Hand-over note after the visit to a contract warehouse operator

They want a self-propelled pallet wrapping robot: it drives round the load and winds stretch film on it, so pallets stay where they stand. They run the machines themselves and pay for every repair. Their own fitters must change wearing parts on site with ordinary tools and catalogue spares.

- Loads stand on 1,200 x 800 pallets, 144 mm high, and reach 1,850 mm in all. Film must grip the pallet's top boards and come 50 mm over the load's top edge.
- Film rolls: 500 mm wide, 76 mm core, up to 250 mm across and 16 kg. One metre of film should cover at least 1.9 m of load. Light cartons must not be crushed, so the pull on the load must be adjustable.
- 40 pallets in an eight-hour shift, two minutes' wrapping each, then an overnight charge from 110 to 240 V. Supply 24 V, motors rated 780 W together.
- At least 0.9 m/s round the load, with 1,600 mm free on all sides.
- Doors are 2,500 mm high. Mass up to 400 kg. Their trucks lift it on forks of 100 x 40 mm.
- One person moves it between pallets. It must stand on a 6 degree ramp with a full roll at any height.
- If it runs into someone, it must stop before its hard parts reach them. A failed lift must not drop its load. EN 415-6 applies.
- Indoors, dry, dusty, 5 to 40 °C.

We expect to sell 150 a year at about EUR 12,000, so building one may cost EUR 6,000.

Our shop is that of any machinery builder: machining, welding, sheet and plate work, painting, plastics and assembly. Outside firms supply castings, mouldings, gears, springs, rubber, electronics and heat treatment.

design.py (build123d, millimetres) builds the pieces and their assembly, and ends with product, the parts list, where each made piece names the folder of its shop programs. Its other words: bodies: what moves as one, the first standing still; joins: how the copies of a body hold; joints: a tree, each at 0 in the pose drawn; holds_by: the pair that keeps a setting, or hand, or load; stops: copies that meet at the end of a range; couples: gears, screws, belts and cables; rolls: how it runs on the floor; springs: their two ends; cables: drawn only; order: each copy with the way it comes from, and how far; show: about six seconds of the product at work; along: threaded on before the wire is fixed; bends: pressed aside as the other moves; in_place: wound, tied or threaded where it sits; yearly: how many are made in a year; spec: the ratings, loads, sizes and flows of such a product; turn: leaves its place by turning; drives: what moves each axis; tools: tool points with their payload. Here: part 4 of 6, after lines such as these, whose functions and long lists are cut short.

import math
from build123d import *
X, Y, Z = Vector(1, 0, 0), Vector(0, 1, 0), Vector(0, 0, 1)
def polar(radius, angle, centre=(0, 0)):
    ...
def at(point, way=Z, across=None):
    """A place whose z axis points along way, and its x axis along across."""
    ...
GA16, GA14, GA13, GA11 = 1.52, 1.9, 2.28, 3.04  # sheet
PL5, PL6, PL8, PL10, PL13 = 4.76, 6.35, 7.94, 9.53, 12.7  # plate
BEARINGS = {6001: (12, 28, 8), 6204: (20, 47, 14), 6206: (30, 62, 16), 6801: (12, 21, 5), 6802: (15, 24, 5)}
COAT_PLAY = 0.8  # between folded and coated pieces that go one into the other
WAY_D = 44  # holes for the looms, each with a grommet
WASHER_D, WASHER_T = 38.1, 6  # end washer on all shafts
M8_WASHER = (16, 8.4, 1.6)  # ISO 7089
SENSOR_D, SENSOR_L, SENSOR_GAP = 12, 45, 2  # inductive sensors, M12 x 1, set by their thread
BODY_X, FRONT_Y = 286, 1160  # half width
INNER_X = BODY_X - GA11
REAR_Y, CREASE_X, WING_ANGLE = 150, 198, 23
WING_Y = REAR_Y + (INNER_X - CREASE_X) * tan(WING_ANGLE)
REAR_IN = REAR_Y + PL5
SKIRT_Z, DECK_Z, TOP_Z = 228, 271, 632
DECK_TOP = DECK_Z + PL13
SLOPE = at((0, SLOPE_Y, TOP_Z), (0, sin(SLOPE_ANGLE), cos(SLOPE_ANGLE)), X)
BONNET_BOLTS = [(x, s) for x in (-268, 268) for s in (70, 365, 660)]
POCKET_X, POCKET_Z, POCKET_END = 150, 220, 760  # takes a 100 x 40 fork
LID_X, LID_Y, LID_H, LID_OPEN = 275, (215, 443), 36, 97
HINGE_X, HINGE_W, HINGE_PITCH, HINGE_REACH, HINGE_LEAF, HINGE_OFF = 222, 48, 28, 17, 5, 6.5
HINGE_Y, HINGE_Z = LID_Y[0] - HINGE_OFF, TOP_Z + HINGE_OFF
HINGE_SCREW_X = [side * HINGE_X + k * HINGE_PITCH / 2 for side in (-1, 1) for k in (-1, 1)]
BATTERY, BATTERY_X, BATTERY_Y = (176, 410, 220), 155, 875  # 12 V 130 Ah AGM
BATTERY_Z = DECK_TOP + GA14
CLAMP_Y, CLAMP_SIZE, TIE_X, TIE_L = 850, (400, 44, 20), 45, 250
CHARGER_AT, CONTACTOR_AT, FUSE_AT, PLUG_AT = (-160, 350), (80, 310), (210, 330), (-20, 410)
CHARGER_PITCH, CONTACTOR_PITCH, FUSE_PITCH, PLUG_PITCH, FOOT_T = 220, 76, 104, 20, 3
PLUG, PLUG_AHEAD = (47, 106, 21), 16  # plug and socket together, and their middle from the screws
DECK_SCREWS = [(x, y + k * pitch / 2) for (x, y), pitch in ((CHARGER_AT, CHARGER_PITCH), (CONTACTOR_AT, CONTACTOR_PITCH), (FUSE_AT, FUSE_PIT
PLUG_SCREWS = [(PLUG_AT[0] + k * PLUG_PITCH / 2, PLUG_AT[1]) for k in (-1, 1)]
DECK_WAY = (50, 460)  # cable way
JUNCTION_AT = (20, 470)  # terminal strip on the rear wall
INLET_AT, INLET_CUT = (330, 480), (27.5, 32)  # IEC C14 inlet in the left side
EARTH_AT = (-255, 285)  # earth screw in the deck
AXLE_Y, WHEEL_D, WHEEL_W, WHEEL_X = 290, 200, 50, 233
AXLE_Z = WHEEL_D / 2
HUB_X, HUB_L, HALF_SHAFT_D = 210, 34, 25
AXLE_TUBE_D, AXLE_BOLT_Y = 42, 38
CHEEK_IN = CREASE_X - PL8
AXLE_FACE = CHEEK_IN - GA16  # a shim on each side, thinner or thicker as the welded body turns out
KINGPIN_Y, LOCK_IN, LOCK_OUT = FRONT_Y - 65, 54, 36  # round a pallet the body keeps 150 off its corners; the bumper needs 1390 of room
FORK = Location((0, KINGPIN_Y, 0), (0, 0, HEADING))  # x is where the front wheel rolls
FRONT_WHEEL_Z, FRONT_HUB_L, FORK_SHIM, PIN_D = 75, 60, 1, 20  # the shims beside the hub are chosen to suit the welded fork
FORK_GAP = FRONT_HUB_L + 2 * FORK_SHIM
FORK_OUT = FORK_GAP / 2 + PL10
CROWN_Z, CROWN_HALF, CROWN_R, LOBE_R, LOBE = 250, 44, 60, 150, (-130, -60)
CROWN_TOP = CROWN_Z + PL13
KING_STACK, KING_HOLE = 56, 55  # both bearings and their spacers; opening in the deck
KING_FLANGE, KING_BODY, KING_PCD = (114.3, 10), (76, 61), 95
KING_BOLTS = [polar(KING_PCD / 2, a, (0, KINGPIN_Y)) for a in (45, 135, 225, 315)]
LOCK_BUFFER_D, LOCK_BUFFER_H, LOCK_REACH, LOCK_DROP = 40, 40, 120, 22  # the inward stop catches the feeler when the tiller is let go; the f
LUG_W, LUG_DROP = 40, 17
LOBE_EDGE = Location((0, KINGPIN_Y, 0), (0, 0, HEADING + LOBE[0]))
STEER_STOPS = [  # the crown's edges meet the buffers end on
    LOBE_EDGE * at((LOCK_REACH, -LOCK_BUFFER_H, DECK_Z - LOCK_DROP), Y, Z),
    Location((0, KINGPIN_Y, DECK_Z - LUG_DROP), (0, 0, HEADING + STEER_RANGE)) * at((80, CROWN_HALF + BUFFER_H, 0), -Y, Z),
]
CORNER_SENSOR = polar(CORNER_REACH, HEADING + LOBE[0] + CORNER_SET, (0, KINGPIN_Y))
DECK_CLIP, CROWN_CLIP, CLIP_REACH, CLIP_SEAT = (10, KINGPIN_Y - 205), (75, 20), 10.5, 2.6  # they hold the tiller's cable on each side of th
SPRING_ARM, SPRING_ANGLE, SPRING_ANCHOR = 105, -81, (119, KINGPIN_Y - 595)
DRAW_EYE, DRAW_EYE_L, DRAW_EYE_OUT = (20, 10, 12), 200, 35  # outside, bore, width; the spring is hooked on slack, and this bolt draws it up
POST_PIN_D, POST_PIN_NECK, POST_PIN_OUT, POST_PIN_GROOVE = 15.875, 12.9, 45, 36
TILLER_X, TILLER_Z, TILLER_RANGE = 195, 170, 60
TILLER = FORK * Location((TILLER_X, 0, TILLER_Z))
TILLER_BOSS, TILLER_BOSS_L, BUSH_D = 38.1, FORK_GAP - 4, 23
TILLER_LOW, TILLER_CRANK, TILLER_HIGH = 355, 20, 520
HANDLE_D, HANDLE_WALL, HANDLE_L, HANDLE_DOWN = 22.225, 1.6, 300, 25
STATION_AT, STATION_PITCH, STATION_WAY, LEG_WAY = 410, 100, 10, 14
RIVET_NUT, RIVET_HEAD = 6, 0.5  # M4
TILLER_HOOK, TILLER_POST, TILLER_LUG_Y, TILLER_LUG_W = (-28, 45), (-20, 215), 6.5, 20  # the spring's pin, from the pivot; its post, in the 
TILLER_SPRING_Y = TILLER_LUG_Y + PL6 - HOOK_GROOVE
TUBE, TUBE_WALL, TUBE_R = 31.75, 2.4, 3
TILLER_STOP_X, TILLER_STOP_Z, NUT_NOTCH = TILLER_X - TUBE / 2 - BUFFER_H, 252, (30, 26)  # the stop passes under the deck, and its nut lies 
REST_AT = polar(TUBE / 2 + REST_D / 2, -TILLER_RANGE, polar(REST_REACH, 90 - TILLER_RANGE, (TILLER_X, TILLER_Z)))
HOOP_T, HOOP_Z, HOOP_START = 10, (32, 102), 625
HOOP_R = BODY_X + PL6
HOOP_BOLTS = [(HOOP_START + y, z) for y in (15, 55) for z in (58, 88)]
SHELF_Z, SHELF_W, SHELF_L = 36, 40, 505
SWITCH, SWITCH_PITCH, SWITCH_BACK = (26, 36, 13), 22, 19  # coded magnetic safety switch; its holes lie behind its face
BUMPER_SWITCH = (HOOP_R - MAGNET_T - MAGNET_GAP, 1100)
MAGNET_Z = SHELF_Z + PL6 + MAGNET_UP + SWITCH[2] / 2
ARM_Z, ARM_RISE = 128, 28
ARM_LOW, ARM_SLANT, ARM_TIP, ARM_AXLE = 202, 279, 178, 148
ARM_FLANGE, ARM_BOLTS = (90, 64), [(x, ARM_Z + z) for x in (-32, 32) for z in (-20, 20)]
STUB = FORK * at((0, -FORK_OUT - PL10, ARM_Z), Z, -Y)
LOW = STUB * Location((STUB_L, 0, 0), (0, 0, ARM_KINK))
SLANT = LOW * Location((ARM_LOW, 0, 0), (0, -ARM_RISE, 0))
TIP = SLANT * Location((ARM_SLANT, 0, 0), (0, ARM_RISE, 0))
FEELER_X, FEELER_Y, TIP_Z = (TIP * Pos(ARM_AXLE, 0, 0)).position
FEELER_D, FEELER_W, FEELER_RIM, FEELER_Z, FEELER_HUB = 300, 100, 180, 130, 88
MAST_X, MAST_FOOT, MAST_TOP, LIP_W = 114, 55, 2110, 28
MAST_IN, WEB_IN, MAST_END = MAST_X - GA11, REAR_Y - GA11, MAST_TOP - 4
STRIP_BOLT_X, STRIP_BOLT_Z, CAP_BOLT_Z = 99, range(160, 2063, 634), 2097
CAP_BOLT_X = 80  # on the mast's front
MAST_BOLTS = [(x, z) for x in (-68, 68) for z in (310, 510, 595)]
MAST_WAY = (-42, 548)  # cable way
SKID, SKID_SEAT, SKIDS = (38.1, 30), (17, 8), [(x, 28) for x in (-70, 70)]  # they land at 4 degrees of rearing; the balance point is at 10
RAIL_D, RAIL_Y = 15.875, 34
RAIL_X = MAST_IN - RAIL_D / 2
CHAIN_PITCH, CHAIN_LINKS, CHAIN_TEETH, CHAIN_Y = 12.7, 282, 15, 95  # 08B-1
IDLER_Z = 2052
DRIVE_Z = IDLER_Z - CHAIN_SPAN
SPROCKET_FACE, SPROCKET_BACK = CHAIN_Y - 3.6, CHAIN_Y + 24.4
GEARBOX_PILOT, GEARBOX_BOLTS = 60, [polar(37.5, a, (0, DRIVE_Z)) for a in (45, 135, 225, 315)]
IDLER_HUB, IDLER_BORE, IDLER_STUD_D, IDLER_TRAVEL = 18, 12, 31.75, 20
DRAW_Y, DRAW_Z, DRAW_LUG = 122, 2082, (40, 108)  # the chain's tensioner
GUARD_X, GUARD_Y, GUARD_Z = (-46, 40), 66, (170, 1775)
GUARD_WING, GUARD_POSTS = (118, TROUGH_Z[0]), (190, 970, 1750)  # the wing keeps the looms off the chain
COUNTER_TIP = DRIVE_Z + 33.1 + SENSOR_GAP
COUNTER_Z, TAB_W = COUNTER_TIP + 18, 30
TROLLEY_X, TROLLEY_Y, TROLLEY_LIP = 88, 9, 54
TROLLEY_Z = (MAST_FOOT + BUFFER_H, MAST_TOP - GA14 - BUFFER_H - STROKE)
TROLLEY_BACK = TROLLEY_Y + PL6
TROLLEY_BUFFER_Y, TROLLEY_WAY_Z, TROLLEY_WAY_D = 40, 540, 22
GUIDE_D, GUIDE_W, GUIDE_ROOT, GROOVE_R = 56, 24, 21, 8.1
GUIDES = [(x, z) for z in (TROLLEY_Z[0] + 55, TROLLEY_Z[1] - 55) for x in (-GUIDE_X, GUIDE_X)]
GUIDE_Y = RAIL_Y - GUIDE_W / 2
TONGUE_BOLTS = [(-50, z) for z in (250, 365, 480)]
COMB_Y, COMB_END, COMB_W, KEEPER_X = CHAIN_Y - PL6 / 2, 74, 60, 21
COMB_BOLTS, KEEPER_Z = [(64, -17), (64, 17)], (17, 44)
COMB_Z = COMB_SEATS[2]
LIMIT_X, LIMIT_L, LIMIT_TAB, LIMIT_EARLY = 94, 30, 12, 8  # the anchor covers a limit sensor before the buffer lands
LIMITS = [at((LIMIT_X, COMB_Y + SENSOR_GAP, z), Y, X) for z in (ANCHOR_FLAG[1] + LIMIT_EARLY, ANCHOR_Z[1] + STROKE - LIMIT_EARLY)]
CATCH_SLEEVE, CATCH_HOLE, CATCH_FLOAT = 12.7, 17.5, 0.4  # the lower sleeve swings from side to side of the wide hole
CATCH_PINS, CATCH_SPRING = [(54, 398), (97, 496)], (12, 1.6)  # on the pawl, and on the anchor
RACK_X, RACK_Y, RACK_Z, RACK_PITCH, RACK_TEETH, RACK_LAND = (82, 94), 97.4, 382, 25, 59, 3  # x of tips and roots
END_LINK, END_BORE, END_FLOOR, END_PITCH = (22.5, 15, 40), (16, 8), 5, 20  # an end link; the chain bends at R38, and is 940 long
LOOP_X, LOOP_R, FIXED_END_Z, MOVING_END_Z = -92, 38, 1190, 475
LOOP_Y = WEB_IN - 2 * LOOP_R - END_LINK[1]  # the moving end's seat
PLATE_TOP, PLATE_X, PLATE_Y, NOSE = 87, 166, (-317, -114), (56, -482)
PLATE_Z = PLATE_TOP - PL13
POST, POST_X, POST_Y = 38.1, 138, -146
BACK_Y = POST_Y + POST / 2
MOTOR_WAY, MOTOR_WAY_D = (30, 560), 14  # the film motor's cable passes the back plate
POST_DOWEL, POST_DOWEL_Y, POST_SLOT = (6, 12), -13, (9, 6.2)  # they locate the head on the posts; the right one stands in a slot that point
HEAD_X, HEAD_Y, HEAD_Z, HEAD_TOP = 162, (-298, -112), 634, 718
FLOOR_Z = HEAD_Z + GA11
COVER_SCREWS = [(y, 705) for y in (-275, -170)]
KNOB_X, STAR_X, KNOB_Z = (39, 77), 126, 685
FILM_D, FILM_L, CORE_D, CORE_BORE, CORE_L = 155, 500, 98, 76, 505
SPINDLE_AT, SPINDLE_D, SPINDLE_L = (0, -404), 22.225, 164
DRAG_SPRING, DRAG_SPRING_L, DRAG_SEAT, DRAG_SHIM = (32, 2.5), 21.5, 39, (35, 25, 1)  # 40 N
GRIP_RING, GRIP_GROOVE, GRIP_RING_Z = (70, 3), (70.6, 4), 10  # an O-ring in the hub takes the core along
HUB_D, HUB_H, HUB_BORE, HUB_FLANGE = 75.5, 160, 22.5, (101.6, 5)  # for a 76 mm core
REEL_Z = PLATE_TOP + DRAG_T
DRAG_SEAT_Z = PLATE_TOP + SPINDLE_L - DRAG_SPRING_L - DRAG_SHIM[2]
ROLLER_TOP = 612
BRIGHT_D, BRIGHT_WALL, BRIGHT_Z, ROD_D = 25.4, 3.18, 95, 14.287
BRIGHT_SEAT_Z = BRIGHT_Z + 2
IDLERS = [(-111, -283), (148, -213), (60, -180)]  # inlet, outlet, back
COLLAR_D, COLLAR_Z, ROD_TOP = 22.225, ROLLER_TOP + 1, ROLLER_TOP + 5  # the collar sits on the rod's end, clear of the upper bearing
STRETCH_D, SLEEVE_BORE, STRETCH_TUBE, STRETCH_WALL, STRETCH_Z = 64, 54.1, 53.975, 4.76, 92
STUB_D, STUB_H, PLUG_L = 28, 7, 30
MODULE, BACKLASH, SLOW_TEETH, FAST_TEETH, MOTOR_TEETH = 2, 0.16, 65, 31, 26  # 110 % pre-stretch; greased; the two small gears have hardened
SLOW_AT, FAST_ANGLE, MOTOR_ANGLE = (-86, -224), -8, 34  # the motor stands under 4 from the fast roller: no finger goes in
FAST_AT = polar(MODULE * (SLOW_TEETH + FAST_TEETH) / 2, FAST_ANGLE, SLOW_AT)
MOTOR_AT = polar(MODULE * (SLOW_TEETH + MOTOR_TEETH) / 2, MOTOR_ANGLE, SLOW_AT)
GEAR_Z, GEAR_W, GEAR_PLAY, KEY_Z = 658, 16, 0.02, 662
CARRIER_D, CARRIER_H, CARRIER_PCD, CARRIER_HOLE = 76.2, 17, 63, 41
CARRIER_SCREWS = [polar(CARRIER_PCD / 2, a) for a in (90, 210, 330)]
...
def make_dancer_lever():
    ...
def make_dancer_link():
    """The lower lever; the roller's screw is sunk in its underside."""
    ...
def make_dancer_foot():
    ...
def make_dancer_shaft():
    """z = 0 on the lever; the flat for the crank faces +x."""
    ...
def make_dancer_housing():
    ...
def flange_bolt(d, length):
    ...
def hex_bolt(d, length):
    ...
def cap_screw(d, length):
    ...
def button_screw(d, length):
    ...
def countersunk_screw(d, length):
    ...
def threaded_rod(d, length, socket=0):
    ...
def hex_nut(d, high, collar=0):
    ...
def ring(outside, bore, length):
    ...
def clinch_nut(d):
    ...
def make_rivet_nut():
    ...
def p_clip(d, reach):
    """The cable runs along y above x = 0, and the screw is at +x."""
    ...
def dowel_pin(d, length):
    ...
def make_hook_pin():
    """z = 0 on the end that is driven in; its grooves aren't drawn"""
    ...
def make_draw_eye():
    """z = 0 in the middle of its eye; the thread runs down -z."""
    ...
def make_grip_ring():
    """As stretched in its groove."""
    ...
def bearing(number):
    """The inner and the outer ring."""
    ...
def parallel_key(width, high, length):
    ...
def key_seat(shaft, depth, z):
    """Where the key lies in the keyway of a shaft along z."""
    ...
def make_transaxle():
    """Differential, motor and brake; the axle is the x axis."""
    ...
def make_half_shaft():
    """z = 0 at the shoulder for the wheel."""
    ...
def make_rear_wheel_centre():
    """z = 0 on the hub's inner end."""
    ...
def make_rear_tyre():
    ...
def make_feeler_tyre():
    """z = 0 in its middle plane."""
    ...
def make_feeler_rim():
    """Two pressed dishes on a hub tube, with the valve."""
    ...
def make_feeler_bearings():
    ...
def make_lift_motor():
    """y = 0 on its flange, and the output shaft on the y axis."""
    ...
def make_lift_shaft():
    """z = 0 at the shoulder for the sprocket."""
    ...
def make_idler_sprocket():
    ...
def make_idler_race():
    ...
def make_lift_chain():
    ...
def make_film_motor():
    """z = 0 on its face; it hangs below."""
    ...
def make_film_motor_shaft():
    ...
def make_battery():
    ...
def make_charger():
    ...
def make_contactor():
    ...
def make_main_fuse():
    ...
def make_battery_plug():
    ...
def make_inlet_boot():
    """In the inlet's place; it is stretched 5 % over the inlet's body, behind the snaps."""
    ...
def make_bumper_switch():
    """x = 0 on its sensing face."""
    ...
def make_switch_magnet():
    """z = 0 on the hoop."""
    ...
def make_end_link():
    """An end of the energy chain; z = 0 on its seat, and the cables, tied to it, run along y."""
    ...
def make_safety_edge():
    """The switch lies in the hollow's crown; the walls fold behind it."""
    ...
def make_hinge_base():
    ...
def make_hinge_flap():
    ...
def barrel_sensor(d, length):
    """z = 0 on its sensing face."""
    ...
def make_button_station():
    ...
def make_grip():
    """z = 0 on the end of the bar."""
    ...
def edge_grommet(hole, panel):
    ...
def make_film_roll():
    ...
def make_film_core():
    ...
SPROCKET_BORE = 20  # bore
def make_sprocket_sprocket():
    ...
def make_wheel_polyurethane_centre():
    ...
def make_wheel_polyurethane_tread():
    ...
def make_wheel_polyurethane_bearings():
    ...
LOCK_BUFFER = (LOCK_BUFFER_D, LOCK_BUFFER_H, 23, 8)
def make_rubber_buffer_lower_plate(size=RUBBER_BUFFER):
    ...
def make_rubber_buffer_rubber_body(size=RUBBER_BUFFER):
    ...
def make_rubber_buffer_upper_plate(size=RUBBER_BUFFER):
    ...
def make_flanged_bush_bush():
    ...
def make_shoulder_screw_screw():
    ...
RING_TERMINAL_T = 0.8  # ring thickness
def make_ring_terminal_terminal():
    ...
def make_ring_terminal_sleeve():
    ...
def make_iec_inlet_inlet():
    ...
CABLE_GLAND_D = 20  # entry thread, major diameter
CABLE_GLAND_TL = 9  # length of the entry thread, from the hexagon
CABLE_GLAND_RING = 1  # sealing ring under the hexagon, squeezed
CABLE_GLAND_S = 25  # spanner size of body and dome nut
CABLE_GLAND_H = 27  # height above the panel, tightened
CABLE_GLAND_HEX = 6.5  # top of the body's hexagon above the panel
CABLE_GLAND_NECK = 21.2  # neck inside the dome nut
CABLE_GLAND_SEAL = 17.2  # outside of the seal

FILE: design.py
CABLE_GLAND_CMAX = 13  # thickest cable
CABLE_GLAND_NS = 26  # spanner size of the locknut
CABLE_GLAND_NT = 6  # thickness of the locknut
CABLE_GLAND_PANEL = 2  # panel between sealing ring and locknut, as drawn


def cable_gland_helper(s, z, h):
    with BuildPart() as hexagon:
        with Locations((0, 0, z)):
            Cylinder(0.578 * s, h, align=(Align.CENTER, Align.CENTER, Align.MIN))
        chamfer(hexagon.faces().sort_by(Axis.Z)[-1].edges(), 0.05 * s)
        with BuildSketch(Plane.XY.offset(z)):
            RegularPolygon(s / 2, 6, major_radius=False)
        extrude(amount=h, mode=Mode.INTERSECT)
    return hexagon.part


def make_cable_gland_body():
    r, top, end = CABLE_GLAND_D / 2, 0.66 * CABLE_GLAND_H, CABLE_GLAND_RING - CABLE_GLAND_TL
    with BuildPart() as body:
        add(cable_gland_helper(CABLE_GLAND_S, CABLE_GLAND_RING, CABLE_GLAND_HEX - CABLE_GLAND_RING))
        with BuildSketch(Plane.XZ):  # entry thread below, neck for the dome nut above
            Polygon((0, end), (r - 0.7, end), (r, end + 0.7), (r, CABLE_GLAND_RING + 0.5), (CABLE_GLAND_NECK / 2, CABLE_GLAND_RING + 0.5), (CABLE_GLAND_NECK / 2, top), (0, top), align=None)
        revolve(axis=Axis.Z)
        with BuildSketch(Plane.XZ):  # cable bore, and the pocket of the seal
            Polygon((0, -CABLE_GLAND_TL - 1), (CABLE_GLAND_CMAX / 2 + 0.4, -CABLE_GLAND_TL - 1), (CABLE_GLAND_CMAX / 2 + 0.4, CABLE_GLAND_HEX), (CABLE_GLAND_SEAL / 2, CABLE_GLAND_HEX), (CABLE_GLAND_SEAL / 2, top + 1), (0, top + 1), align=None)
        revolve(axis=Axis.Z, mode=Mode.SUBTRACT)
    return body.part

def make_cable_gland_seal():
    with BuildPart() as seal:
        with BuildSketch(Plane.XZ):
            Polygon((CABLE_GLAND_CMAX / 2, CABLE_GLAND_HEX), (CABLE_GLAND_SEAL / 2 - 0.05, CABLE_GLAND_HEX), (CABLE_GLAND_SEAL / 2 - 0.05, 0.7 * CABLE_GLAND_H), (CABLE_GLAND_CMAX / 2 + 0.6, 0.93 * CABLE_GLAND_H), (CABLE_GLAND_CMAX / 2, 0.93 * CABLE_GLAND_H), align=None)
        revolve(axis=Axis.Z)
        with BuildSketch():  # the sealing ring under the hexagon
            Circle(CABLE_GLAND_S / 2)
            Circle(CABLE_GLAND_D / 2 + 0.1, mode=Mode.SUBTRACT)
        extrude(amount=CABLE_GLAND_RING)
    return seal.part


def make_cable_gland_dome_nut():
    low, mouth = CABLE_GLAND_HEX + 1, CABLE_GLAND_CMAX / 2 + 0.7
    with BuildPart() as nut:
        add(cable_gland_helper(CABLE_GLAND_S, low, 0.64 * CABLE_GLAND_H - low))
        with BuildSketch(Plane.XZ):  # the rounded dome
            with BuildLine():
                Polyline((0, low), (0.48 * CABLE_GLAND_S, low), (0.48 * CABLE_GLAND_S, 0.7 * CABLE_GLAND_H))
                RadiusArc((0.48 * CABLE_GLAND_S, 0.7 * CABLE_GLAND_H), (mouth + 0.5, CABLE_GLAND_H), -0.42 * CABLE_GLAND_S)
                Polyline((mouth + 0.5, CABLE_GLAND_H), (0, CABLE_GLAND_H), (0, low))
            make_face()
        revolve(axis=Axis.Z)
        with BuildSketch(Plane.XZ):  # thread, then the cone that squeezes the seal
            Polygon((0, low - 1), (CABLE_GLAND_NECK / 2 + 0.05, low - 1), (CABLE_GLAND_NECK / 2 + 0.05, 0.67 * CABLE_GLAND_H), (CABLE_GLAND_SEAL / 2, 0.7 * CABLE_GLAND_H + 0.1), (mouth, 0.93 * CABLE_GLAND_H), (mouth, CABLE_GLAND_H + 1), (0, CABLE_GLAND_H + 1), align=None)
        revolve(axis=Axis.Z, mode=Mode.SUBTRACT)
    return nut.part


def make_cable_gland_locknut():
    with BuildPart() as nut:
        add(cable_gland_helper(CABLE_GLAND_NS, CABLE_GLAND_PANEL, CABLE_GLAND_NT), rotation=(180, 0, 0))
        Cylinder(CABLE_GLAND_D / 2 + 0.05, 4 * CABLE_GLAND_H, mode=Mode.SUBTRACT)
    return nut.part


TERMINAL_STRIP_POLES = 12  # poles
TERMINAL_STRIP_PITCH = 8  # pitch
TERMINAL_STRIP_L = 95  # length
TERMINAL_STRIP_W = 16.5  # width, along the wires
TERMINAL_STRIP_H = 13  # height
TERMINAL_STRIP_HOLE = 2.7  # fixing hole between poles
TERMINAL_STRIP_TUBE = 4.4  # brass tube diameter
TERMINAL_STRIP_BORE = 2.8  # wire hole
TERMINAL_STRIP_SCREW = 2.5  # clamp screw thread
TERMINAL_STRIP_HEAD = 4.0  # clamp screw's head, slotted, held in its shaft
TERMINAL_STRIP_SY = 4.2  # screws from the middle, along the wires


def make_terminal_strip_housing():
    mid = 1.2 + TERMINAL_STRIP_TUBE / 2
    with BuildPart() as housing:
        with BuildSketch():
            Rectangle(TERMINAL_STRIP_L - 2, TERMINAL_STRIP_HOLE + 2.4)  # the web that joins the poles
        extrude(amount=2.5)
        with GridLocations(TERMINAL_STRIP_PITCH, 1, TERMINAL_STRIP_POLES, 1):
            Box(TERMINAL_STRIP_PITCH - 1, TERMINAL_STRIP_W, mid + TERMINAL_STRIP_TUBE / 2 + 0.8, align=(Align.CENTER, Align.CENTER, Align.MIN))
            with Locations((0, -TERMINAL_STRIP_SY), (0, TERMINAL_STRIP_SY)):
                Cylinder(TERMINAL_STRIP_HEAD / 2 + 1.05, TERMINAL_STRIP_H, align=(Align.CENTER, Align.CENTER, Align.MIN))
        with GridLocations(TERMINAL_STRIP_PITCH, 1, TERMINAL_STRIP_POLES - 1, 1):
            Cylinder(TERMINAL_STRIP_HOLE / 2, 3 * TERMINAL_STRIP_H, mode=Mode.SUBTRACT)  # for the fixing screws, whose heads sit between the towers
        with GridLocations(TERMINAL_STRIP_PITCH, 1, TERMINAL_STRIP_POLES, 1):
            with Locations(Location((0, 0, mid), (90, 0, 0))):
                Cylinder(TERMINAL_STRIP_TUBE / 2 + 0.03, TERMINAL_STRIP_W + 1, mode=Mode.SUBTRACT)
            with Locations((0, -TERMINAL_STRIP_SY, mid), (0, TERMINAL_STRIP_SY, mid)):
                Cylinder(TERMINAL_STRIP_SCREW / 2 + 0.5, TERMINAL_STRIP_H, align=(Align.CENTER, Align.CENTER, Align.MIN), mode=Mode.SUBTRACT)
            with Locations((0, -TERMINAL_STRIP_SY, mid + TERMINAL_STRIP_TUBE / 2), (0, TERMINAL_STRIP_SY, mid + TERMINAL_STRIP_TUBE / 2)):
                Cylinder(TERMINAL_STRIP_HEAD / 2 + 0.25, TERMINAL_STRIP_H, align=(Align.CENTER, Align.CENTER, Align.MIN), mode=Mode.SUBTRACT)  # room for the head to come down
    return housing.part


def make_terminal_strip_tubes():
    with BuildPart() as tubes:
        with GridLocations(TERMINAL_STRIP_PITCH, 1, TERMINAL_STRIP_POLES, 1):
            with Locations(Location((0, 0, 1.2 + TERMINAL_STRIP_TUBE / 2), (90, 0, 0))):
                Cylinder(TERMINAL_STRIP_TUBE / 2, TERMINAL_STRIP_W - 4)
                Cylinder(TERMINAL_STRIP_BORE / 2, TERMINAL_STRIP_W, mode=Mode.SUBTRACT)
            with Locations((0, -TERMINAL_STRIP_SY, 1.2 + TERMINAL_STRIP_TUBE / 2), (0, TERMINAL_STRIP_SY, 1.2 + TERMINAL_STRIP_TUBE / 2)):
                Cylinder(TERMINAL_STRIP_SCREW / 2 + 0.03, TERMINAL_STRIP_H, align=(Align.CENTER, Align.CENTER, Align.MIN), mode=Mode.SUBTRACT)
    return tubes.part


def make_terminal_strip_screws():
    tip = 1.2 + TERMINAL_STRIP_TUBE / 2 + TERMINAL_STRIP_BORE / 2
    with BuildPart() as screws:
        with GridLocations(TERMINAL_STRIP_PITCH, 1, TERMINAL_STRIP_POLES, 1):
            with Locations((0, -TERMINAL_STRIP_SY, tip), (0, TERMINAL_STRIP_SY, tip)):
                Cylinder(TERMINAL_STRIP_SCREW / 2, TERMINAL_STRIP_H - 1.5 - tip, align=(Align.CENTER, Align.CENTER, Align.MIN))
            with Locations((0, -TERMINAL_STRIP_SY, TERMINAL_STRIP_H - 1.5), (0, TERMINAL_STRIP_SY, TERMINAL_STRIP_H - 1.5)):
                Cylinder(TERMINAL_STRIP_HEAD / 2, 0.7 * TERMINAL_STRIP_SCREW, align=(Align.CENTER, Align.CENTER, Align.MAX))
                Box(TERMINAL_STRIP_HEAD + 1, 0.8, 1.8, mode=Mode.SUBTRACT)
    return screws.part


SPACER_SLEEVE_D = 6  # outer diameter
SPACER_SLEEVE_BORE = 3.2  # clearance bore
SPACER_SLEEVE_L = 8  # length
SPACER_SLEEVE_EDGE = 0.2  # edge break


def make_spacer_sleeve_sleeve():
    with BuildPart() as sleeve:
        Cylinder(SPACER_SLEEVE_D / 2, SPACER_SLEEVE_L, align=(Align.CENTER, Align.CENTER, Align.MIN))
        chamfer(sleeve.edges().filter_by(GeomType.CIRCLE), SPACER_SLEEVE_EDGE)
        Cylinder(SPACER_SLEEVE_BORE / 2, SPACER_SLEEVE_L, align=(Align.CENTER, Align.CENTER, Align.MIN), mode=Mode.SUBTRACT)
    return sleeve.part


# ================================================================ places
SIDES = (1, -1)  # right, then left
HUBS = [at((side * HUB_X, AXLE_Y, AXLE_Z), X * side, Z) for side in SIDES]
KING = Location((0, KINGPIN_Y, DECK_TOP))
KING_SEATS = [KING, KING * Pos(0, 0, KING_STACK - BEARINGS[6206][2])]
FRONT_HUB = FORK * at((0, -FRONT_HUB_L / 2, FRONT_WHEEL_Z), Y)
FORK_PINS = [(0, FRONT_WHEEL_Z), (TILLER_X, TILLER_Z)]
TILLER_STOP = FORK * at((TILLER_STOP_X, 0, TILLER_STOP_Z), X, Z)
STRIKER = LOBE_EDGE * at((LOCK_REACH, LUG_DROP, CROWN_Z), Z, -Y)  # a stop lug lies flat under the crown, and widens the edge that meets the inward buffer
STEER_WAY = (STEER_HOOKS[1] - STEER_HOOKS[0]).normalized()
ANCHOR_LUG = at(STEER_EYE - STEER_WAY * DRAW_EYE_OUT, STEER_WAY, Z)
HOOK_PINS = [  # on the tiller, the pawl, the chain's anchor and the dancer's crank
    TILLER * at((TILLER_HOOK[0], TILLER_LUG_Y + PL6, TILLER_HOOK[1]), -Y),
    *[at((x, y, z), -Y) for (x, z), y in zip(CATCH_PINS, (COMB_Y + 2 * PL6, COMB_Y))],
    at((*CRANK_AT, CRANK_Z + PL6), -Z),
]
LEG = TILLER * at((0, 0, TILLER_BOSS / 2), -X, Z)
SHAFT = LEG * Location((TILLER_LOW, 0, 0), (0, -TILLER_CRANK, 0))
HANDLE = SHAFT * Pos(TILLER_HIGH - HANDLE_DOWN, 0, 0)
STATION = SHAFT * at((STATION_AT, 0, -TUBE / 2 - RIVET_HEAD), -Z, X)
FEELER = Location((FEELER_X, FEELER_Y, FEELER_Z))
BUMPER_SWITCHES = [at((side * BUMPER_SWITCH[0], BUMPER_SWITCH[1], SHELF_Z + PL6), Z, X * side) for side in SIDES]
MAGNETS = [at((side * HOOP_R, BUMPER_SWITCH[1], MAGNET_Z), -X * side, Y) for side in SIDES]
INLET, EARTH = at((-BODY_X, *INLET_AT), -X, -Y), Location((*EARTH_AT, DECK_TOP), (0, 0, 90))
STRIP_BOLTS = [at((side * STRIP_BOLT_X, 0, z), -Y) for side in SIDES for z in STRIP_BOLT_Z]
CAP_BOLTS = [at((side * x, y, CAP_BOLT_Z), way) for x, y, way in ((STRIP_BOLT_X, 0, -Y), (CAP_BOLT_X, REAR_Y + COAT_PLAY + GA14, Y)) for side in SIDES]
COVER_SEATS = [at((side * (HEAD_X + COAT_PLAY / 2 + GA16), y, z), X * side) for side in SIDES for y, z in COVER_SCREWS]
SLANT_EDGES = [(Vector(side * PLATE_X, PLATE_Y[0], PLATE_Z), Vector(side * NOSE[0], NOSE[1], PLATE_Z)) for side in SIDES]
EDGES = [
    at((0, PLATE_Y[1] - EDGE_INSET, PLATE_Z), -Z, X),
    *[at((a + b) / 2, -Z, b - a) * Pos(0, side * EDGE_INSET) for side, (a, b) in zip(SIDES, SLANT_EDGES)],
]
CLIPS = [at((*DECK_CLIP, DECK_Z), -Z, X), FORK * at((*CROWN_CLIP, CROWN_Z), -Z, -Y)]
HINGES = [Location((side * HINGE_X, HINGE_Y, HINGE_Z)) for side in SIDES]
LIFT = at((0, SPROCKET_BACK, DRIVE_Z), -Y, X)
IDLER = at((0, CHAIN_Y, IDLER_Z), -Y, X)
BUFFERS = [TILLER_STOP, STEER_STOPS[1], *[at((0, TROLLEY_BUFFER_Y, z), Z * way) for z, way in zip(TROLLEY_Z, (-1, 1))]]
END_LINKS = [at((LOOP_X, WEB_IN, FIXED_END_Z), -Y, X), at((LOOP_X, LOOP_Y, MOVING_END_Z), Y, X)]
GUIDE_SEATS = [at((x, GUIDE_Y + y, z), Y) for x, z in GUIDES for y in (0, GUIDE_W - BEARINGS[6001][2])]
BRIGHT = [*IDLERS, DANCER_AT]
BRIGHT_SEATS = [Location((*spot, z)) for spot in BRIGHT for z in (BRIGHT_SEAT_Z, ROLLER_TOP - BEARINGS[6801][2])]
MESH_LAG = (MOTOR_ANGLE - FAST_ANGLE) % (360 / SLOW_TEETH)
SLOW = Location((*SLOW_AT, 0), (0, 0, FAST_ANGLE + 180 / SLOW_TEETH))  # a tooth of each gear stands in a gap of the next
FAST = Location((*FAST_AT, 0), (0, 0, FAST_ANGLE + 180))
PINION = Location((*MOTOR_AT, 0), (0, 0, MOTOR_ANGLE + 180 + MESH_LAG * SLOW_TEETH / MOTOR_TEETH))
LEVER = Location((*PIVOT_AT, 0), (0, 0, LEVER_ANGLE))
CRANK = Location((*PIVOT_AT, 0), (0, 0, CRANK_ANGLE))
PIVOT_SEATS = [Location((*PIVOT_AT, z)) for z in (FLOOR_Z, PIVOT_TOP - BEARINGS[6802][2])]
POTS = [at((x, HEAD_Y[0] + GA11, KNOB_Z), -Y, X) for x in KNOB_X]
STAR = at((STAR_X, HEAD_Y[0], KNOB_Z), -Y, X)
GLAND = at((HEAD_GLAND[0], HEAD_Y[1], HEAD_GLAND[1]), Y)
STRIPS = [Location((*TERMINAL_AT, FLOOR_Z)), at((JUNCTION_AT[0], REAR_IN, JUNCTION_AT[1]), Y, X)]
PHOTOCELL = at((HEAD_X + PHOTOCELL_OUT, *PHOTOCELL_AT), -X)
SENSORS = [Location((*CORNER_SENSOR, CROWN_TOP + SENSOR_GAP)), Location((0, CHAIN_Y, COUNTER_TIP)), Location((*DANCER_SENSOR, LEVER_Z + PL10 + SENSOR_GAP))]
SENSOR_NUTS = [Pos(*CORNER_SENSOR, DECK_TOP), Pos(0, CHAIN_Y, COUNTER_Z + GA11), Pos(*DANCER_SENSOR, FLOOR_Z), *[limit * at((0, 0, LIMIT_TAB), -Z, Y) for limit in LIMITS],
               at((*CORNER_SENSOR, DECK_Z), -Z, X)]
MUSHROOM, KEY_SWITCH = (BOX * at((-BOX_W / 2, *spot), -X, Y) for spot in (STOP_AT, KEY_AT))
PUSH_BUTTONS = [BOX * Pos(x, BUTTONS_Y, PANEL_FACE) for x in BUTTONS_X]
SCREEN = BOX * Pos(*SCREEN_AT, PANEL_FACE)
PLATE = BOX * Pos(0, 0, CHASSIS_Z)
FUSE_BLOCK = PLATE * Location(FUSES_AT, 90)
TERMINAL_PLUGS = [PLATE * Pos(TERMINALS_X, DIN_Y - tall / 2, deep) for tall, deep in POLE_DECKS]
CARRIERS = [Location((*spot, FLOOR_Z)) for spot in (SLOW_AT, FAST_AT)]
THIN_WALL, THICK_WALL = Pos(0, 0, 2 - GA16), Pos(0, 0, 2 - GA11)  # panel nuts are drawn for a wall of 2
SHAFT_ENDS = [  # each takes an end washer and its bolt
    *[hub * Pos(0, 0, HUB_L) for hub in HUBS],
    KING * Pos(0, 0, KING_STACK),
    *[FORK * at((x, side * FORK_OUT, z), Y * side) for x, z in FORK_PINS for side in SIDES],
    at((0, SPROCKET_FACE, DRIVE_Z), -Y),
    Location((*SPINDLE_AT, PLATE_TOP + SPINDLE_L)),
    *[Location((*spot, GEAR_Z + GEAR_W)) for spot in (SLOW_AT, FAST_AT)],
]


def up(z):
    return Pos(0, 0, z)


def behind(depth):
    """A nut's place, so far behind the face that its screw bears on."""
    return at((0, 0, -depth), -Z, X)


def along(ends, pin=Z):
    """A spring's place, with its hooks lying across the pins."""
    return at(ends[0], ends[1] - ends[0], (ends[1] - ends[0]).cross(pin))


if __name__ == "__main__":
    pocket, cheek, battery_tray, hanger, shelf = make_fork_pocket(), make_axle_cheek(), make_battery_tray(), make_bumper_hanger(), make_switch_shelf()
    fork_cheek, post, tube_cap, cover_strip, tube_post = make_fork_cheek(), make_spring_post(), make_tube_cap(), make_cover_strip(), make_carriage_post()
    m6x10, m8x20, m10x20 = flange_bolt(6, 10), flange_bolt(8, 20), flange_bolt(10, 20)
    m8_lock, m10_lock, m4_clinch, m5_clinch, m6_clinch = hex_nut(8, 6.8, 2.4), hex_nut(10, 8.4, 3), clinch_nut(4), clinch_nut(5), clinch_nut(6)
    king_rings, guide_rings, stretch_rings, bright_rings, pivot_rings = (bearing(n) for n in (6206, 6001, 6204, 6801, 6802))

    def each(piece, places):
        return [place * piece for place in places]

    def facing(piece, way, spots):
        return [at(spot, way) * piece for spot in spots]

    assembly = Compound(children=[
        # body
        up(DECK_Z) * make_deck(),  # Deck-1
        Location() * make_rear_wall(),  # Rear wall-1
        Location() * make_right_side(),  # Right side-1
        Location() * make_left_side(),  # Left side-1
        Location() * make_front_wall(),  # Front wall-1
        up(TOP_Z - GA11) * make_top_plate(),  # Top plate-1
        *each(pocket, [Location((side * (POCKET_X + INNER_X) / 2, WING_Y, POCKET_Z)) for side in SIDES]),  # Fork pocket
        Location() * make_apron(),  # Apron-1
        *each(cheek, [Location((x, 0, 0)) for x in (CHEEK_IN, -CREASE_X)]),  # Axle cheek
        *each(battery_tray, [Location((side * BATTERY_X, BATTERY_Y, DECK_TOP)) for side in SIDES]),  # Battery tray
        SLOPE * make_bonnet(),  # Bonnet-1
        *each(m6x10, [SLOPE * Pos(x, s, GA16) for x, s in BONNET_BOLTS]),  # Bonnet bolt
        *each(m6_clinch, [SLOPE * Pos(x, s) * behind(GA11) for x, s in BONNET_BOLTS]),  # Bonnet nut
        up(TOP_Z) * make_lid(),  # Lid-1
        *each(make_hinge_base(), HINGES),  # Hinge base
        *each(make_hinge_flap(), [hinge * at((0, 0, 0), -Y, -X) for hinge in HINGES]),  # Hinge flap
        *facing(countersunk_screw(5, 10), Z, [(x, HINGE_Y - HINGE_REACH, TOP_Z + HINGE_LEAF) for x in HINGE_SCREW_X]),  # Hinge screw
        *facing(m5_clinch, -Z, [(x, HINGE_Y - HINGE_REACH, TOP_Z - GA11) for x in HINGE_SCREW_X]),  # Hinge nut
        *facing(countersunk_screw(5, 10), -Y, [(x, LID_Y[0] - HINGE_LEAF, HINGE_Z + HINGE_REACH) for x in HINGE_SCREW_X]),  # Lid screw
        *facing(m5_clinch, Y, [(x, LID_Y[0] + GA16, HINGE_Z + HINGE_REACH) for x in HINGE_SCREW_X]),  # Lid nut
        # supply
        *each(make_battery(), [Location((side * BATTERY_X, BATTERY_Y, BATTERY_Z)) for side in SIDES]),  # Battery
        Location((0, CLAMP_Y, BATTERY_Z + BATTERY[2])) * make_battery_clamp(),  # Battery clamp-1
        *facing(threaded_rod(8, TIE_L), Z, [(side * TIE_X, CLAMP_Y, DECK_Z + TIE_L) for side in SIDES]),  # Tie rod
        *facing(m8_lock, Z, [(side * TIE_X, CLAMP_Y, BATTERY_Z + BATTERY[2] + GA11) for side in SIDES]),  # Tie nut
        Location((*CHARGER_AT, DECK_TOP)) * make_charger(),  # Charger-1
        Location((*CONTACTOR_AT, DECK_TOP)) * make_contactor(),  # Contactor-1
        Location((*FUSE_AT, DECK_TOP)) * make_main_fuse(),  # Main fuse-1
        Location((*PLUG_AT, DECK_TOP)) * make_battery_plug(),  # Battery plug-1
        *facing(cap_screw(5, 12), Z, [(*spot, DECK_TOP + FOOT_T) for spot in DECK_SCREWS]),  # Deck screw
        *facing(cap_screw(4, 30), Z, [(*spot, DECK_TOP + PLUG[2]) for spot in PLUG_SCREWS]),  # Plug screw
        INLET * make_iec_inlet_inlet(),  # Mains inlet-1
        INLET * make_inlet_boot(),  # Inlet boot-1
        EARTH * ring(10, 5.3, 1),  # Earth washer-1
        EARTH * up(1) * make_ring_terminal_terminal(),  # Earth terminal-1
        EARTH * up(1) * make_ring_terminal_sleeve(),  # Earth sleeve-1
        EARTH * up(1 + RING_TERMINAL_T) * cap_screw(5, 12),  # Earth screw-1
        at((MAST_WAY[0], REAR_IN, MAST_WAY[1]), Y) * edge_grommet(WAY_D, PL5 + GA11),  # Mast grommet-1
        at((*DECK_WAY, DECK_TOP)) * edge_grommet(WAY_D, PL13),  # Deck grommet-1
        # traction
        Location((0, AXLE_Y, AXLE_Z)) * make_transaxle(),  # Transaxle-1
        *each(make_half_shaft(), HUBS),  # Half shaft
        *each(make_axle_shim(), [at((x, AXLE_Y, AXLE_Z), X, Y) for x in (AXLE_FACE, -CHEEK_IN)]),  # Axle shim
        *each(m10x20, [at((side * CREASE_X, AXLE_Y + k * AXLE_BOLT_Y, AXLE_Z), X * side) for side in SIDES for k in SIDES]),  # Axle bolt
        *each(parallel_key(8, 7, 25), [hub * key_seat(HALF_SHAFT_D, 4, HUB_L / 2) for hub in HUBS]),  # Wheel key
        *each(make_rear_wheel_centre(), HUBS),  # Rear wheel centre
        *each(make_rear_tyre(), HUBS),  # Rear tyre
        *each(make_end_washer(), SHAFT_ENDS),  # End washer
        *each(m8x20, [end * up(WASHER_T) for end in SHAFT_ENDS]),  # End bolt
        # bumper
        *each(hanger, [Location((x, 0, 0)) for x in (BODY_X, -HOOP_R)]),  # Bumper hanger
        *each(shelf, [Location((BODY_X, HOOP_START, SHELF_Z)), Location((-BODY_X, HOOP_START, SHELF_Z + PL6), (0, 180, 0))]),  # Switch shelf
        Location() * make_bumper_hoop(),  # Bumper hoop-1
        *each(make_bumper_plate(), [Location((x, 0, 0)) for x in (HOOP_R + HOOP_T, -HOOP_R - HOOP_T - GA11)]),  # Bumper plate
        *each(flange_bolt(6, 20), [at((side * (HOOP_R + HOOP_T + GA11), y, z), X * side) for side in SIDES for y, z in HOOP_BOLTS]),  # Bumper bolt
        *each(make_bumper_switch(), BUMPER_SWITCHES),  # Bumper switch
        *each(cap_screw(4, 20), [switch * Pos(-SWITCH_BACK, k * SWITCH_PITCH / 2, SWITCH[2]) for switch in BUMPER_SWITCHES for k in SIDES]),  # Switch screw
        *each(make_switch_magnet(), MAGNETS),  # Switch magnet
        *each(button_screw(4, 16), [magnet * Pos(k * SWITCH_PITCH / 2, 0) * behind(HOOP_T) for magnet in MAGNETS for k in SIDES]),  # Magnet screw
        *each(barrel_sensor(SENSOR_D, SENSOR_L), SENSORS[:2]),  # Counting sensor
        *each(hex_nut(12, 6), SENSOR_NUTS),  # Sensor nut
        # steering
        KING * make_kingpin_housing(),  # Kingpin housing-1
        *facing(m8x20, Z, [(*spot, DECK_TOP + KING_FLANGE[1]) for spot in KING_BOLTS]),  # Housing bolt
        *each(king_rings[0], KING_SEATS),  # Kingpin bearing inner
        *each(king_rings[1], KING_SEATS),  # Kingpin bearing outer
        KING * up(BEARINGS[6206][2]) * make_inner_spacer(),  # Inner spacer-1
        KING * up(BEARINGS[6206][2]) * make_outer_spacer(),  # Outer spacer-1
        FORK * up(CROWN_TOP) * make_kingpin(),  # Kingpin-1
        FORK * up(CROWN_Z) * make_fork_crown(),  # Fork crown-1
        *each(fork_cheek, [FORK * Pos(0, y, 0) for y in (FORK_GAP / 2, -FORK_OUT)]),  # Fork cheek
        FORK * at((REST_AT[0], -FORK_OUT, REST_AT[1]), Y) * make_tiller_rest(),  # Tiller rest-1
        *each(make_fork_pin(), [FORK * at((x, 0.05 - FORK_OUT, z), Y) for x, z in FORK_PINS]),  # Fork pin
        FRONT_HUB * make_wheel_polyurethane_centre(),  # Front wheel centre-1
        FRONT_HUB * make_wheel_polyurethane_tread(),  # Front wheel tread-1
        FRONT_HUB * make_wheel_polyurethane_bearings(),  # Front wheel bearings-1
        *each(ring(28, PIN_D, FORK_SHIM), [FRONT_HUB * up(z) for z in (-FORK_SHIM, FRONT_HUB_L)]),  # Wheel shim
        *each(post, [FORK * at((TILLER_POST[0], TILLER_SPRING_Y + POST_PIN_GROOVE, TILLER_POST[1]), -Y), FORK * at((*polar(SPRING_ARM, SPRING_ANGLE), CROWN_Z), -Z)]),  # Spring post
        ANCHOR_LUG * make_anchor_lug(),  # Anchor lug-1
        at(STEER_EYE, STEER_WAY, STEER_WAY.cross(Z)) * make_draw_eye(),  # Draw eye-1
        *each(hex_nut(10, 8.4), [ANCHOR_LUG, ANCHOR_LUG * behind(PL10)]),  # Eye nut
        along(STEER_HOOKS) * make_steering_spring(),  # Steering spring-1
        *each(make_rubber_buffer_lower_plate(), BUFFERS),  # Buffer stud
        *each(make_rubber_buffer_rubber_body(), BUFFERS),  # Buffer rubber
        *each(make_rubber_buffer_upper_plate(), BUFFERS),  # Buffer face
        STEER_STOPS[0] * make_rubber_buffer_lower_plate(LOCK_BUFFER),  # Lock buffer stud-1
        STEER_STOPS[0] * make_rubber_buffer_rubber_body(LOCK_BUFFER),  # Lock buffer rubber-1
        STEER_STOPS[0] * make_rubber_buffer_upper_plate(LOCK_BUFFER),  # Lock buffer face-1
        *each(m8_lock, [place * behind(t) for place, t in zip([*BUFFERS, STEER_STOPS[0]], (PL10, PL10, PL6, PL6, PL10))]),  # Buffer nut
        *each(make_stop_lug(), [STRIKER, STEER_STOPS[1]]),  # Stop lug
        STEER_STOPS[0] * make_lock_lug(),  # Lock lug-1
        TILLER_STOP * make_tiller_stop(),  # Tiller stop-1
        *each(p_clip(5, CLIP_REACH), CLIPS),  # Cable clip
        *each(button_screw(4, 8), [clip * Pos(CLIP_REACH, 0, CLIP_SEAT) for clip in CLIPS]),  # Clip screw
        # tiller
        TILLER * make_tiller_boss(),  # Tiller boss-1
        *each(make_flanged_bush_bush(), [TILLER * at((0, side * TILLER_BOSS_L / 2, 0), Y * side) for side in SIDES]),  # Tiller bush
        LEG * make_tiller_leg(),  # Tiller leg-1
        TILLER * Pos(0, TILLER_LUG_Y, 0) * make_tiller_lug(),  # Tiller lug-1
        *each(make_hook_pin(), HOOK_PINS),  # Hook pin
        along(TILLER_HOOKS, FORK.y_axis.direction) * make_tiller_spring(),  # Tiller spring-1
        LEG * Pos(LEG_WAY, 0, TUBE / 2) * edge_grommet(STATION_WAY, TUBE_WALL),  # Tiller grommet-1
        SHAFT * make_tiller_shaft(),  # Tiller shaft-1
        HANDLE * at((0, 0, 0), Y) * make_handlebar(),  # Handlebar-1
        *each(make_grip(), [HANDLE * at((0, side * HANDLE_L / 2, 0), Y * side) for side in SIDES]),  # Grip
        STATION * make_button_station(),  # Button station-1
        *each(cap_screw(4, 16), [STATION * Pos(side * STATION_PITCH / 2, 0, 6) for side in SIDES]),  # Station screw

        *each(make_rivet_nut(), [STATION * Pos(side * STATION_PITCH / 2, 0, -RIVET_HEAD) for side in SIDES]),  # Station nut
        *each(tube_cap, [SHAFT * at((TILLER_HIGH, 0, 0), X, Y), TIP * at((ARM_TIP, 0, 0), X, Y)]),  # Tube cap
        # feeler
        FORK * at((0, -FORK_OUT, ARM_Z), -Y, X) * make_arm_flange(),  # Arm flange-1
        *each(m8x20, [FORK * at((x, -FORK_OUT - PL10, z), -Y) for x, z in ARM_BOLTS]),  # Arm bolt
        STUB * make_arm_stub(),  # Arm stub-1
        LOW * make_arm_low_tube(),  # Arm low tube-1
        SLANT * make_arm_slant_tube(),  # Arm slant tube-1
        TIP * make_arm_tip_tube(),  # Arm tip tube-1
        TIP * Pos(ARM_AXLE, 0, TUBE_WALL - TUBE / 2) * make_crush_sleeve(),  # Crush sleeve-1
        FEELER * up(-FEELER_HUB / 2) * make_feeler_axle(),  # Feeler axle-1
        FEELER * make_feeler_tyre(),  # Feeler tyre-1
        FEELER * make_feeler_rim(),  # Feeler rim-1
        FEELER * make_feeler_bearings(),  # Feeler bearings-1
        FEELER * up(FEELER_HUB / 2) * hex_nut(20, 10),  # Hub nut-1
        *each(hex_nut(20, 18), [at((FEELER_X, FEELER_Y, TIP_Z + side * TUBE / 2), Z * side, Y) for side in SIDES]),  # Height nut
        # mast
        Location() * make_mast_body(),  # Mast body-1
        up(MAST_FOOT - PL6) * make_mast_foot(),  # Mast foot-1
        *facing(make_skid(), -Z, [(*spot, MAST_FOOT - PL6) for spot in SKIDS]),  # Skid
        *facing(ring(*M8_WASHER), -Z, [(*spot, MAST_FOOT - PL6 - SKID_SEAT[1]) for spot in SKIDS]),  # Skid washer
        *facing(cap_screw(8, 16), -Z, [(*spot, MAST_FOOT - PL6 - SKID_SEAT[1] - M8_WASHER[2]) for spot in SKIDS]),  # Skid screw
        Location((0, REAR_Y, 0)) * make_mast_doubler(),  # Mast doubler-1
        Location((0, RACK_Y, RACK_Z)) * make_catch_rack(),  # Catch rack-1
        Location() * make_loom_trough(),  # Loom trough-1
        *each(make_end_link(), END_LINKS),  # End link
        *each(button_screw(4, 8), [link * Pos(0, k * END_PITCH / 2) * behind(GA11) for link in END_LINKS for k in SIDES]),  # End link screw
        *facing(make_guide_rail(), Z, [(side * RAIL_X, RAIL_Y, MAST_FOOT) for side in SIDES]),  # Guide rail
        Location() * make_chain_guard(),  # Chain guard-1
        *facing(make_guard_post(), -Y, [(0, WEB_IN, z) for z in GUARD_POSTS]),  # Guard post
        *each(button_screw(6, 12), [at((0, y, z), way) for y, way in ((GUARD_Y, -Y), (REAR_Y, Y)) for z in GUARD_POSTS]),  # Post screw
        *each(make_limit_tab(), [limit * up(LIMIT_TAB) for limit in LIMITS]),  # Limit tab
        *each(barrel_sensor(SENSOR_D, LIMIT_L), LIMITS),  # Limit sensor
        up(COUNTER_Z) * make_counter_tab(),  # Counter tab-1
        *facing(flange_bolt(10, 25), Y, [(x, REAR_IN, z) for x, z in MAST_BOLTS]),  # Mast bolt
        *facing(m10_lock, -Y, [(x, WEB_IN, z) for x, z in MAST_BOLTS]),  # Mast nut
        *each(cover_strip, [Location(), Location((0, GA14, 0), (0, 0, 180))]),  # Cover strip
        *each(m6x10, STRIP_BOLTS),  # Strip bolt
        *each(m6_clinch, [bolt * behind(GA14 + GA11) for bolt in STRIP_BOLTS]),  # Strip nut
        Location() * make_mast_cap(),  # Mast cap-1
        *each(m6x10, CAP_BOLTS),  # Cap bolt
        *each(m6_clinch, [bolt * behind(GA14 + gap + GA11) for bolt, gap in zip(CAP_BOLTS, (0, 0, COAT_PLAY, COAT_PLAY))]),  # Cap nut
        # lift
        Location((0, REAR_IN, DRIVE_Z)) * make_lift_motor(),  # Lift motor-1
        LIFT * make_lift_shaft(),  # Lift shaft-1
        *facing(flange_bolt(6, 20), -Y, [(x, WEB_IN, z) for x, z in GEARBOX_BOLTS]),  # Gearbox bolt
        LIFT * key_seat(SPROCKET_BORE, 3.5, (SPROCKET_BACK - SPROCKET_FACE - 0.5) / 2) * parallel_key(6, 6, 20),  # Lift key-1
        at((0, CHAIN_Y, DRIVE_Z), Y, X) * make_sprocket_sprocket(),  # Lift sprocket-1
        at((0, WEB_IN, IDLER_Z), -Y, Z) * make_idler_stud(),  # Idler stud-1
        at((0, REAR_Y + PL8, IDLER_Z), Y) * flange_bolt(10, 25),  # Stud bolt-1
        up(DRAW_Z) * make_draw_lug(),  # Draw lug-1
        Location((0, DRAW_Y, DRAW_Z + PL10)) * hex_bolt(8, 55),  # Draw bolt-1
        IDLER * Rot(0, 0, 180 / CHAIN_TEETH) * make_idler_sprocket(),  # Idler sprocket-1
        IDLER * make_idler_race(),  # Idler race-1
        IDLER * up(IDLER_HUB / 2) * ring(24, 13, 2.5),  # Idler washer-1
        IDLER * up(IDLER_HUB / 2 + 2.5) * hex_nut(12, 10.8, 3.6),  # Idler nut-1
        at((0, CHAIN_Y, DRIVE_Z), Y, Z) * make_lift_chain(),  # Lift chain-1
        # trolley
        Location() * make_trolley_plate(),  # Trolley plate-1
        at((0, TROLLEY_BACK, TROLLEY_WAY_Z), Y) * edge_grommet(TROLLEY_WAY_D, PL6),  # Trolley grommet-1
        Location((-PL10, 0, 0)) * make_trolley_tongue(),  # Trolley tongue-1
        Location() * make_chain_anchor(),  # Chain anchor-1
        Location() * make_link_bracket(),  # Link bracket-1
        Location((0, COMB_Y, COMB_Z)) * make_chain_comb(),  # Chain comb-1
        Location((0, COMB_Y + PL6, COMB_Z)) * make_catch_pawl(),  # Catch pawl-1
        Location((0, COMB_Y + 2 * PL6, COMB_Z)) * make_chain_keeper(),  # Chain keeper-1
        *facing(make_catch_sleeve(), -Y, [(x, COMB_Y, COMB_Z + z) for x, z in COMB_BOLTS]),  # Catch sleeve
        *facing(flange_bolt(8, 35), -Y, [(x, COMB_Y - PL5 - CATCH_FLOAT, COMB_Z + z) for x, z in COMB_BOLTS]),  # Comb bolt
        *facing(m8_lock, Y, [(x, COMB_Y + 2 * PL6 + GA11, COMB_Z + z) for x, z in COMB_BOLTS]),  # Comb nut
        along(CATCH_HOOKS, Y) * make_catch_spring(),  # Catch spring-1
        *facing(make_guide_stud(), Y, [(x, TROLLEY_BACK, z) for x, z in GUIDES]),  # Guide stud
        *facing(button_screw(8, 16), -Y, [(x, TROLLEY_Y, z) for x, z in GUIDES]),  # Stud screw
        *facing(make_guide_wheel(), Y, [(x, GUIDE_Y, z) for x, z in GUIDES]),  # Guide wheel
        *each(guide_rings[0], GUIDE_SEATS),  # Guide bearing inner
        *each(guide_rings[1], GUIDE_SEATS),  # Guide bearing outer
        *facing(ring(*M8_WASHER), Y, [(x, GUIDE_Y + GUIDE_W + 0.05, z) for x, z in GUIDES]),  # Guide washer
        *facing(button_screw(8, 12), Y, [(x, GUIDE_Y + GUIDE_W + 1.65, z) for x, z in GUIDES]),  # Guide screw
        # carriage frame
        up(PLATE_Z) * make_bottom_plate(),  # Bottom plate-1
        *each(tube_post, [at((side * POST_X, POST_Y, PLATE_TOP), Y, Z) for side in SIDES]),  # Carriage post
        *each(make_post_cap(), [Location((side * POST_X, POST_Y, HEAD_Z - PL13)) for side in SIDES]),  # Post cap
        *facing(dowel_pin(*POST_DOWEL), -Z, [(side * POST_X, POST_Y + POST_DOWEL_Y, FLOOR_Z) for side in SIDES]),  # Post dowel
        Location() * make_back_plate(),  # Back plate-1
        at((MOTOR_WAY[0], BACK_Y, MOTOR_WAY[1]), Y) * edge_grommet(MOTOR_WAY_D, PL5),  # Motor grommet-1
        Location() * make_carriage_lug(),  # Carriage lug-1
        *facing(flange_bolt(10, 35), X, [(PL10, y, z) for y, z in TONGUE_BOLTS]),  # Lug bolt
        *facing(m10_lock, -X, [(-PL10, y, z) for y, z in TONGUE_BOLTS]),  # Lug nut
        Location() * make_cable_shield(),  # Cable shield-1
        Location() * make_head(),  # Head-1
        *facing(m10x20, Z, [(side * POST_X, POST_Y, FLOOR_Z) for side in SIDES]),  # Head bolt
        Location() * make_head_cover(),  # Head cover-1
        *each(button_screw(4, 8), COVER_SEATS),  # Cover screw
        *each(m4_clinch, [seat * behind(GA16 + COAT_PLAY / 2 + GA11) for seat in COVER_SEATS]),  # Cover nut
        up(FOOT_GUARD_Z) * make_foot_guard(),  # Foot guard-1
        *each(make_safety_edge(), EDGES),  # Safety edge
        Location((*EDGE_WAY, PLATE_TOP)) * edge_grommet(EDGE_WAY_D, PL13),  # Plate grommet-1
        *facing(ring(GUARD_STANDOFF[0], 6, GUARD_STANDOFF[1]), Z, [(*spot, FOOT_GUARD_Z) for spot in FOOT_GUARD_SCREWS]),  # Guard standoff
        *facing(ring(*GUARD_WASHER), -Z, [(*spot, GUARD_NECK_Z) for spot in FOOT_GUARD_SCREWS]),  # Guard washer
        *facing(make_shoulder_screw_screw(), Z, [(*spot, GUARD_NECK_Z) for spot in FOOT_GUARD_SCREWS]),  # Guard screw
        # film reel
        Location((*SPINDLE_AT, PLATE_TOP)) * make_spindle(),  # Spindle-1
        at((*SPINDLE_AT, PLATE_Z), -Z) * button_screw(10, 30),  # Spindle screw-1
        Location((*SPINDLE_AT, PLATE_TOP)) * make_drag_washer(),  # Drag washer-1
        Location((*SPINDLE_AT, REEL_Z)) * make_core_hub(),  # Core hub-1
        Location((*SPINDLE_AT, REEL_Z + GRIP_RING_Z)) * make_grip_ring(),  # Grip ring-1
        Location((*SPINDLE_AT, DRAG_SEAT_Z)) * ring(*DRAG_SHIM),  # Drag shim-1
        Location((*SPINDLE_AT, DRAG_SEAT_Z + DRAG_SHIM[2])) * make_drag_spring(),  # Drag spring-1
        Location((*SPINDLE_AT, REEL_Z + HUB_FLANGE[1])) * make_film_core(),  # Film core-1
        Location((*SPINDLE_AT, REEL_Z + HUB_FLANGE[1] + (CORE_L - FILM_L) / 2)) * make_film_roll(),  # Film roll-1
        # bright rollers
        *facing(make_bright_roller(), Z, [(*spot, BRIGHT_Z) for spot in BRIGHT]),  # Bright roller
        *facing(make_roller_rod(), Z, [(*spot, BRIGHT_SEAT_Z) for spot in BRIGHT]),  # Roller rod
        *each(bright_rings[0], BRIGHT_SEATS),  # Roller bearing inner
        *each(bright_rings[1], BRIGHT_SEATS),  # Roller bearing outer
        *each(make_roller_foot(), [*[Pos(*spot, PLATE_TOP) for spot in IDLERS], at((*DANCER_STOP, HEAD_Z), -Z)]),  # Roller foot
        *facing(make_roller_collar(), Z, [(*spot, COLLAR_Z) for spot in IDLERS]),  # Roller collar
        *each(button_screw(8, 35), [at((*spot, z), way) for z, way in ((PLATE_Z, -Z), (FLOOR_Z, Z)) for spot in IDLERS]),  # Rod screw
        # pre-stretch
        *each(make_stretch_stub(), [SLOW * up(PLATE_TOP), FAST * up(PLATE_TOP)]),  # Stretch stub
        *facing(button_screw(8, 25), -Z, [(*spot, PLATE_Z) for spot in (SLOW_AT, FAST_AT)]),  # Stub screw
        *each(stretch_rings[0], [place * up(z) for z in (PLATE_TOP + STUB_H, FLOOR_Z) for place in (SLOW, FAST)]),  # Stretch bearing inner
        *each(stretch_rings[1], [place * up(z) for z in (PLATE_TOP + STUB_H, FLOOR_Z) for place in (SLOW, FAST)]),  # Stretch bearing outer
        *each(make_stretch_tube(), [SLOW * up(STRETCH_Z), FAST * up(STRETCH_Z)]),  # Stretch tube
        *each(make_stretch_sleeve(), [SLOW * up(STRETCH_Z), FAST * up(STRETCH_Z)]),  # Stretch sleeve
        *each(make_stretch_shaft(), [SLOW * up(ROLLER_TOP), FAST * up(ROLLER_TOP)]),  # Stretch shaft
        *each(parallel_key(6, 6, 14), [place * key_seat(BEARINGS[6204][0], 3.5, KEY_Z) for place in (SLOW, FAST)]),  # Roller key
        *each(make_bearing_carrier(), CARRIERS),  # Bearing carrier
        *each(dowel_pin(*CARRIER_DOWEL), [carrier * Pos(*spot, -GA11) for carrier in CARRIERS for spot in CARRIER_DOWELS]),  # Carrier dowel
        *each(button_screw(5, 25), [carrier * Pos(*spot, CARRIER_H) for carrier in CARRIERS for spot in CARRIER_SCREWS]),  # Carrier screw
        *each(m5_clinch, [carrier * Pos(*spot) * behind(GA11) for carrier in CARRIERS for spot in CARRIER_SCREWS]),  # Carrier nut
        SLOW * up(GEAR_Z) * make_slow_gear(),  # Slow gear-1
        FAST * up(GEAR_Z) * make_fast_gear(),  # Fast gear-1
        PINION * up(GEAR_Z) * make_motor_gear(),  # Motor gear-1
        Location((*MOTOR_AT, HEAD_Z)) * make_film_motor(),  # Film motor-1
        PINION * up(HEAD_Z) * make_film_motor_shaft(),  # Film motor shaft-1
        PINION * key_seat(MOTOR_SHAFT, 3, KEY_Z) * parallel_key(5, 5, 16),  # Motor key-1
        PINION * at((-MOTOR_SHAFT / 2 - 10, 0, SET_SCREW_Z), -X) * threaded_rod(6, 10, 3.9),  # Set screw-1
        *facing(button_screw(5, 12), Z, [(MOTOR_AT[0] + x, MOTOR_AT[1] + y, FLOOR_Z) for x, y in MOTOR_SCREWS]),  # Motor screw
        # dancer
        LEVER * up(LEVER_Z) * make_dancer_lever(),  # Dancer lever-1
        LEVER * up(LINK_Z) * make_dancer_link(),  # Dancer link-1
        Location((*PIVOT_AT, PLATE_Z)) * dowel_pin(DOWEL_D, 20),  # Dancer pivot-1
        Location((*DANCER_AT, LINK_Z + PL6)) * make_dancer_foot(),  # Dancer foot-1
        Location((*DANCER_AT, COLLAR_Z)) * make_dancer_collar(),  # Dancer collar-1
        Location((*DANCER_AT, LEVER_Z + PL10)) * countersunk_screw(8, 25),  # Lever screw-1
        at((*DANCER_AT, LINK_Z), -Z) * countersunk_screw(8, 20),  # Link screw-1
        CRANK * up(LEVER_Z + PL10) * make_dancer_shaft(),  # Dancer shaft-1
        PIVOT_SEATS[0] * make_dancer_housing(),  # Dancer housing-1
        *facing(button_screw(4, 10), -Z, [(PIVOT_AT[0] + x, PIVOT_AT[1] + y, HEAD_Z) for x, y in PIVOT_SCREWS]),  # Housing screw
        *each(pivot_rings[0], PIVOT_SEATS),  # Dancer bearing inner
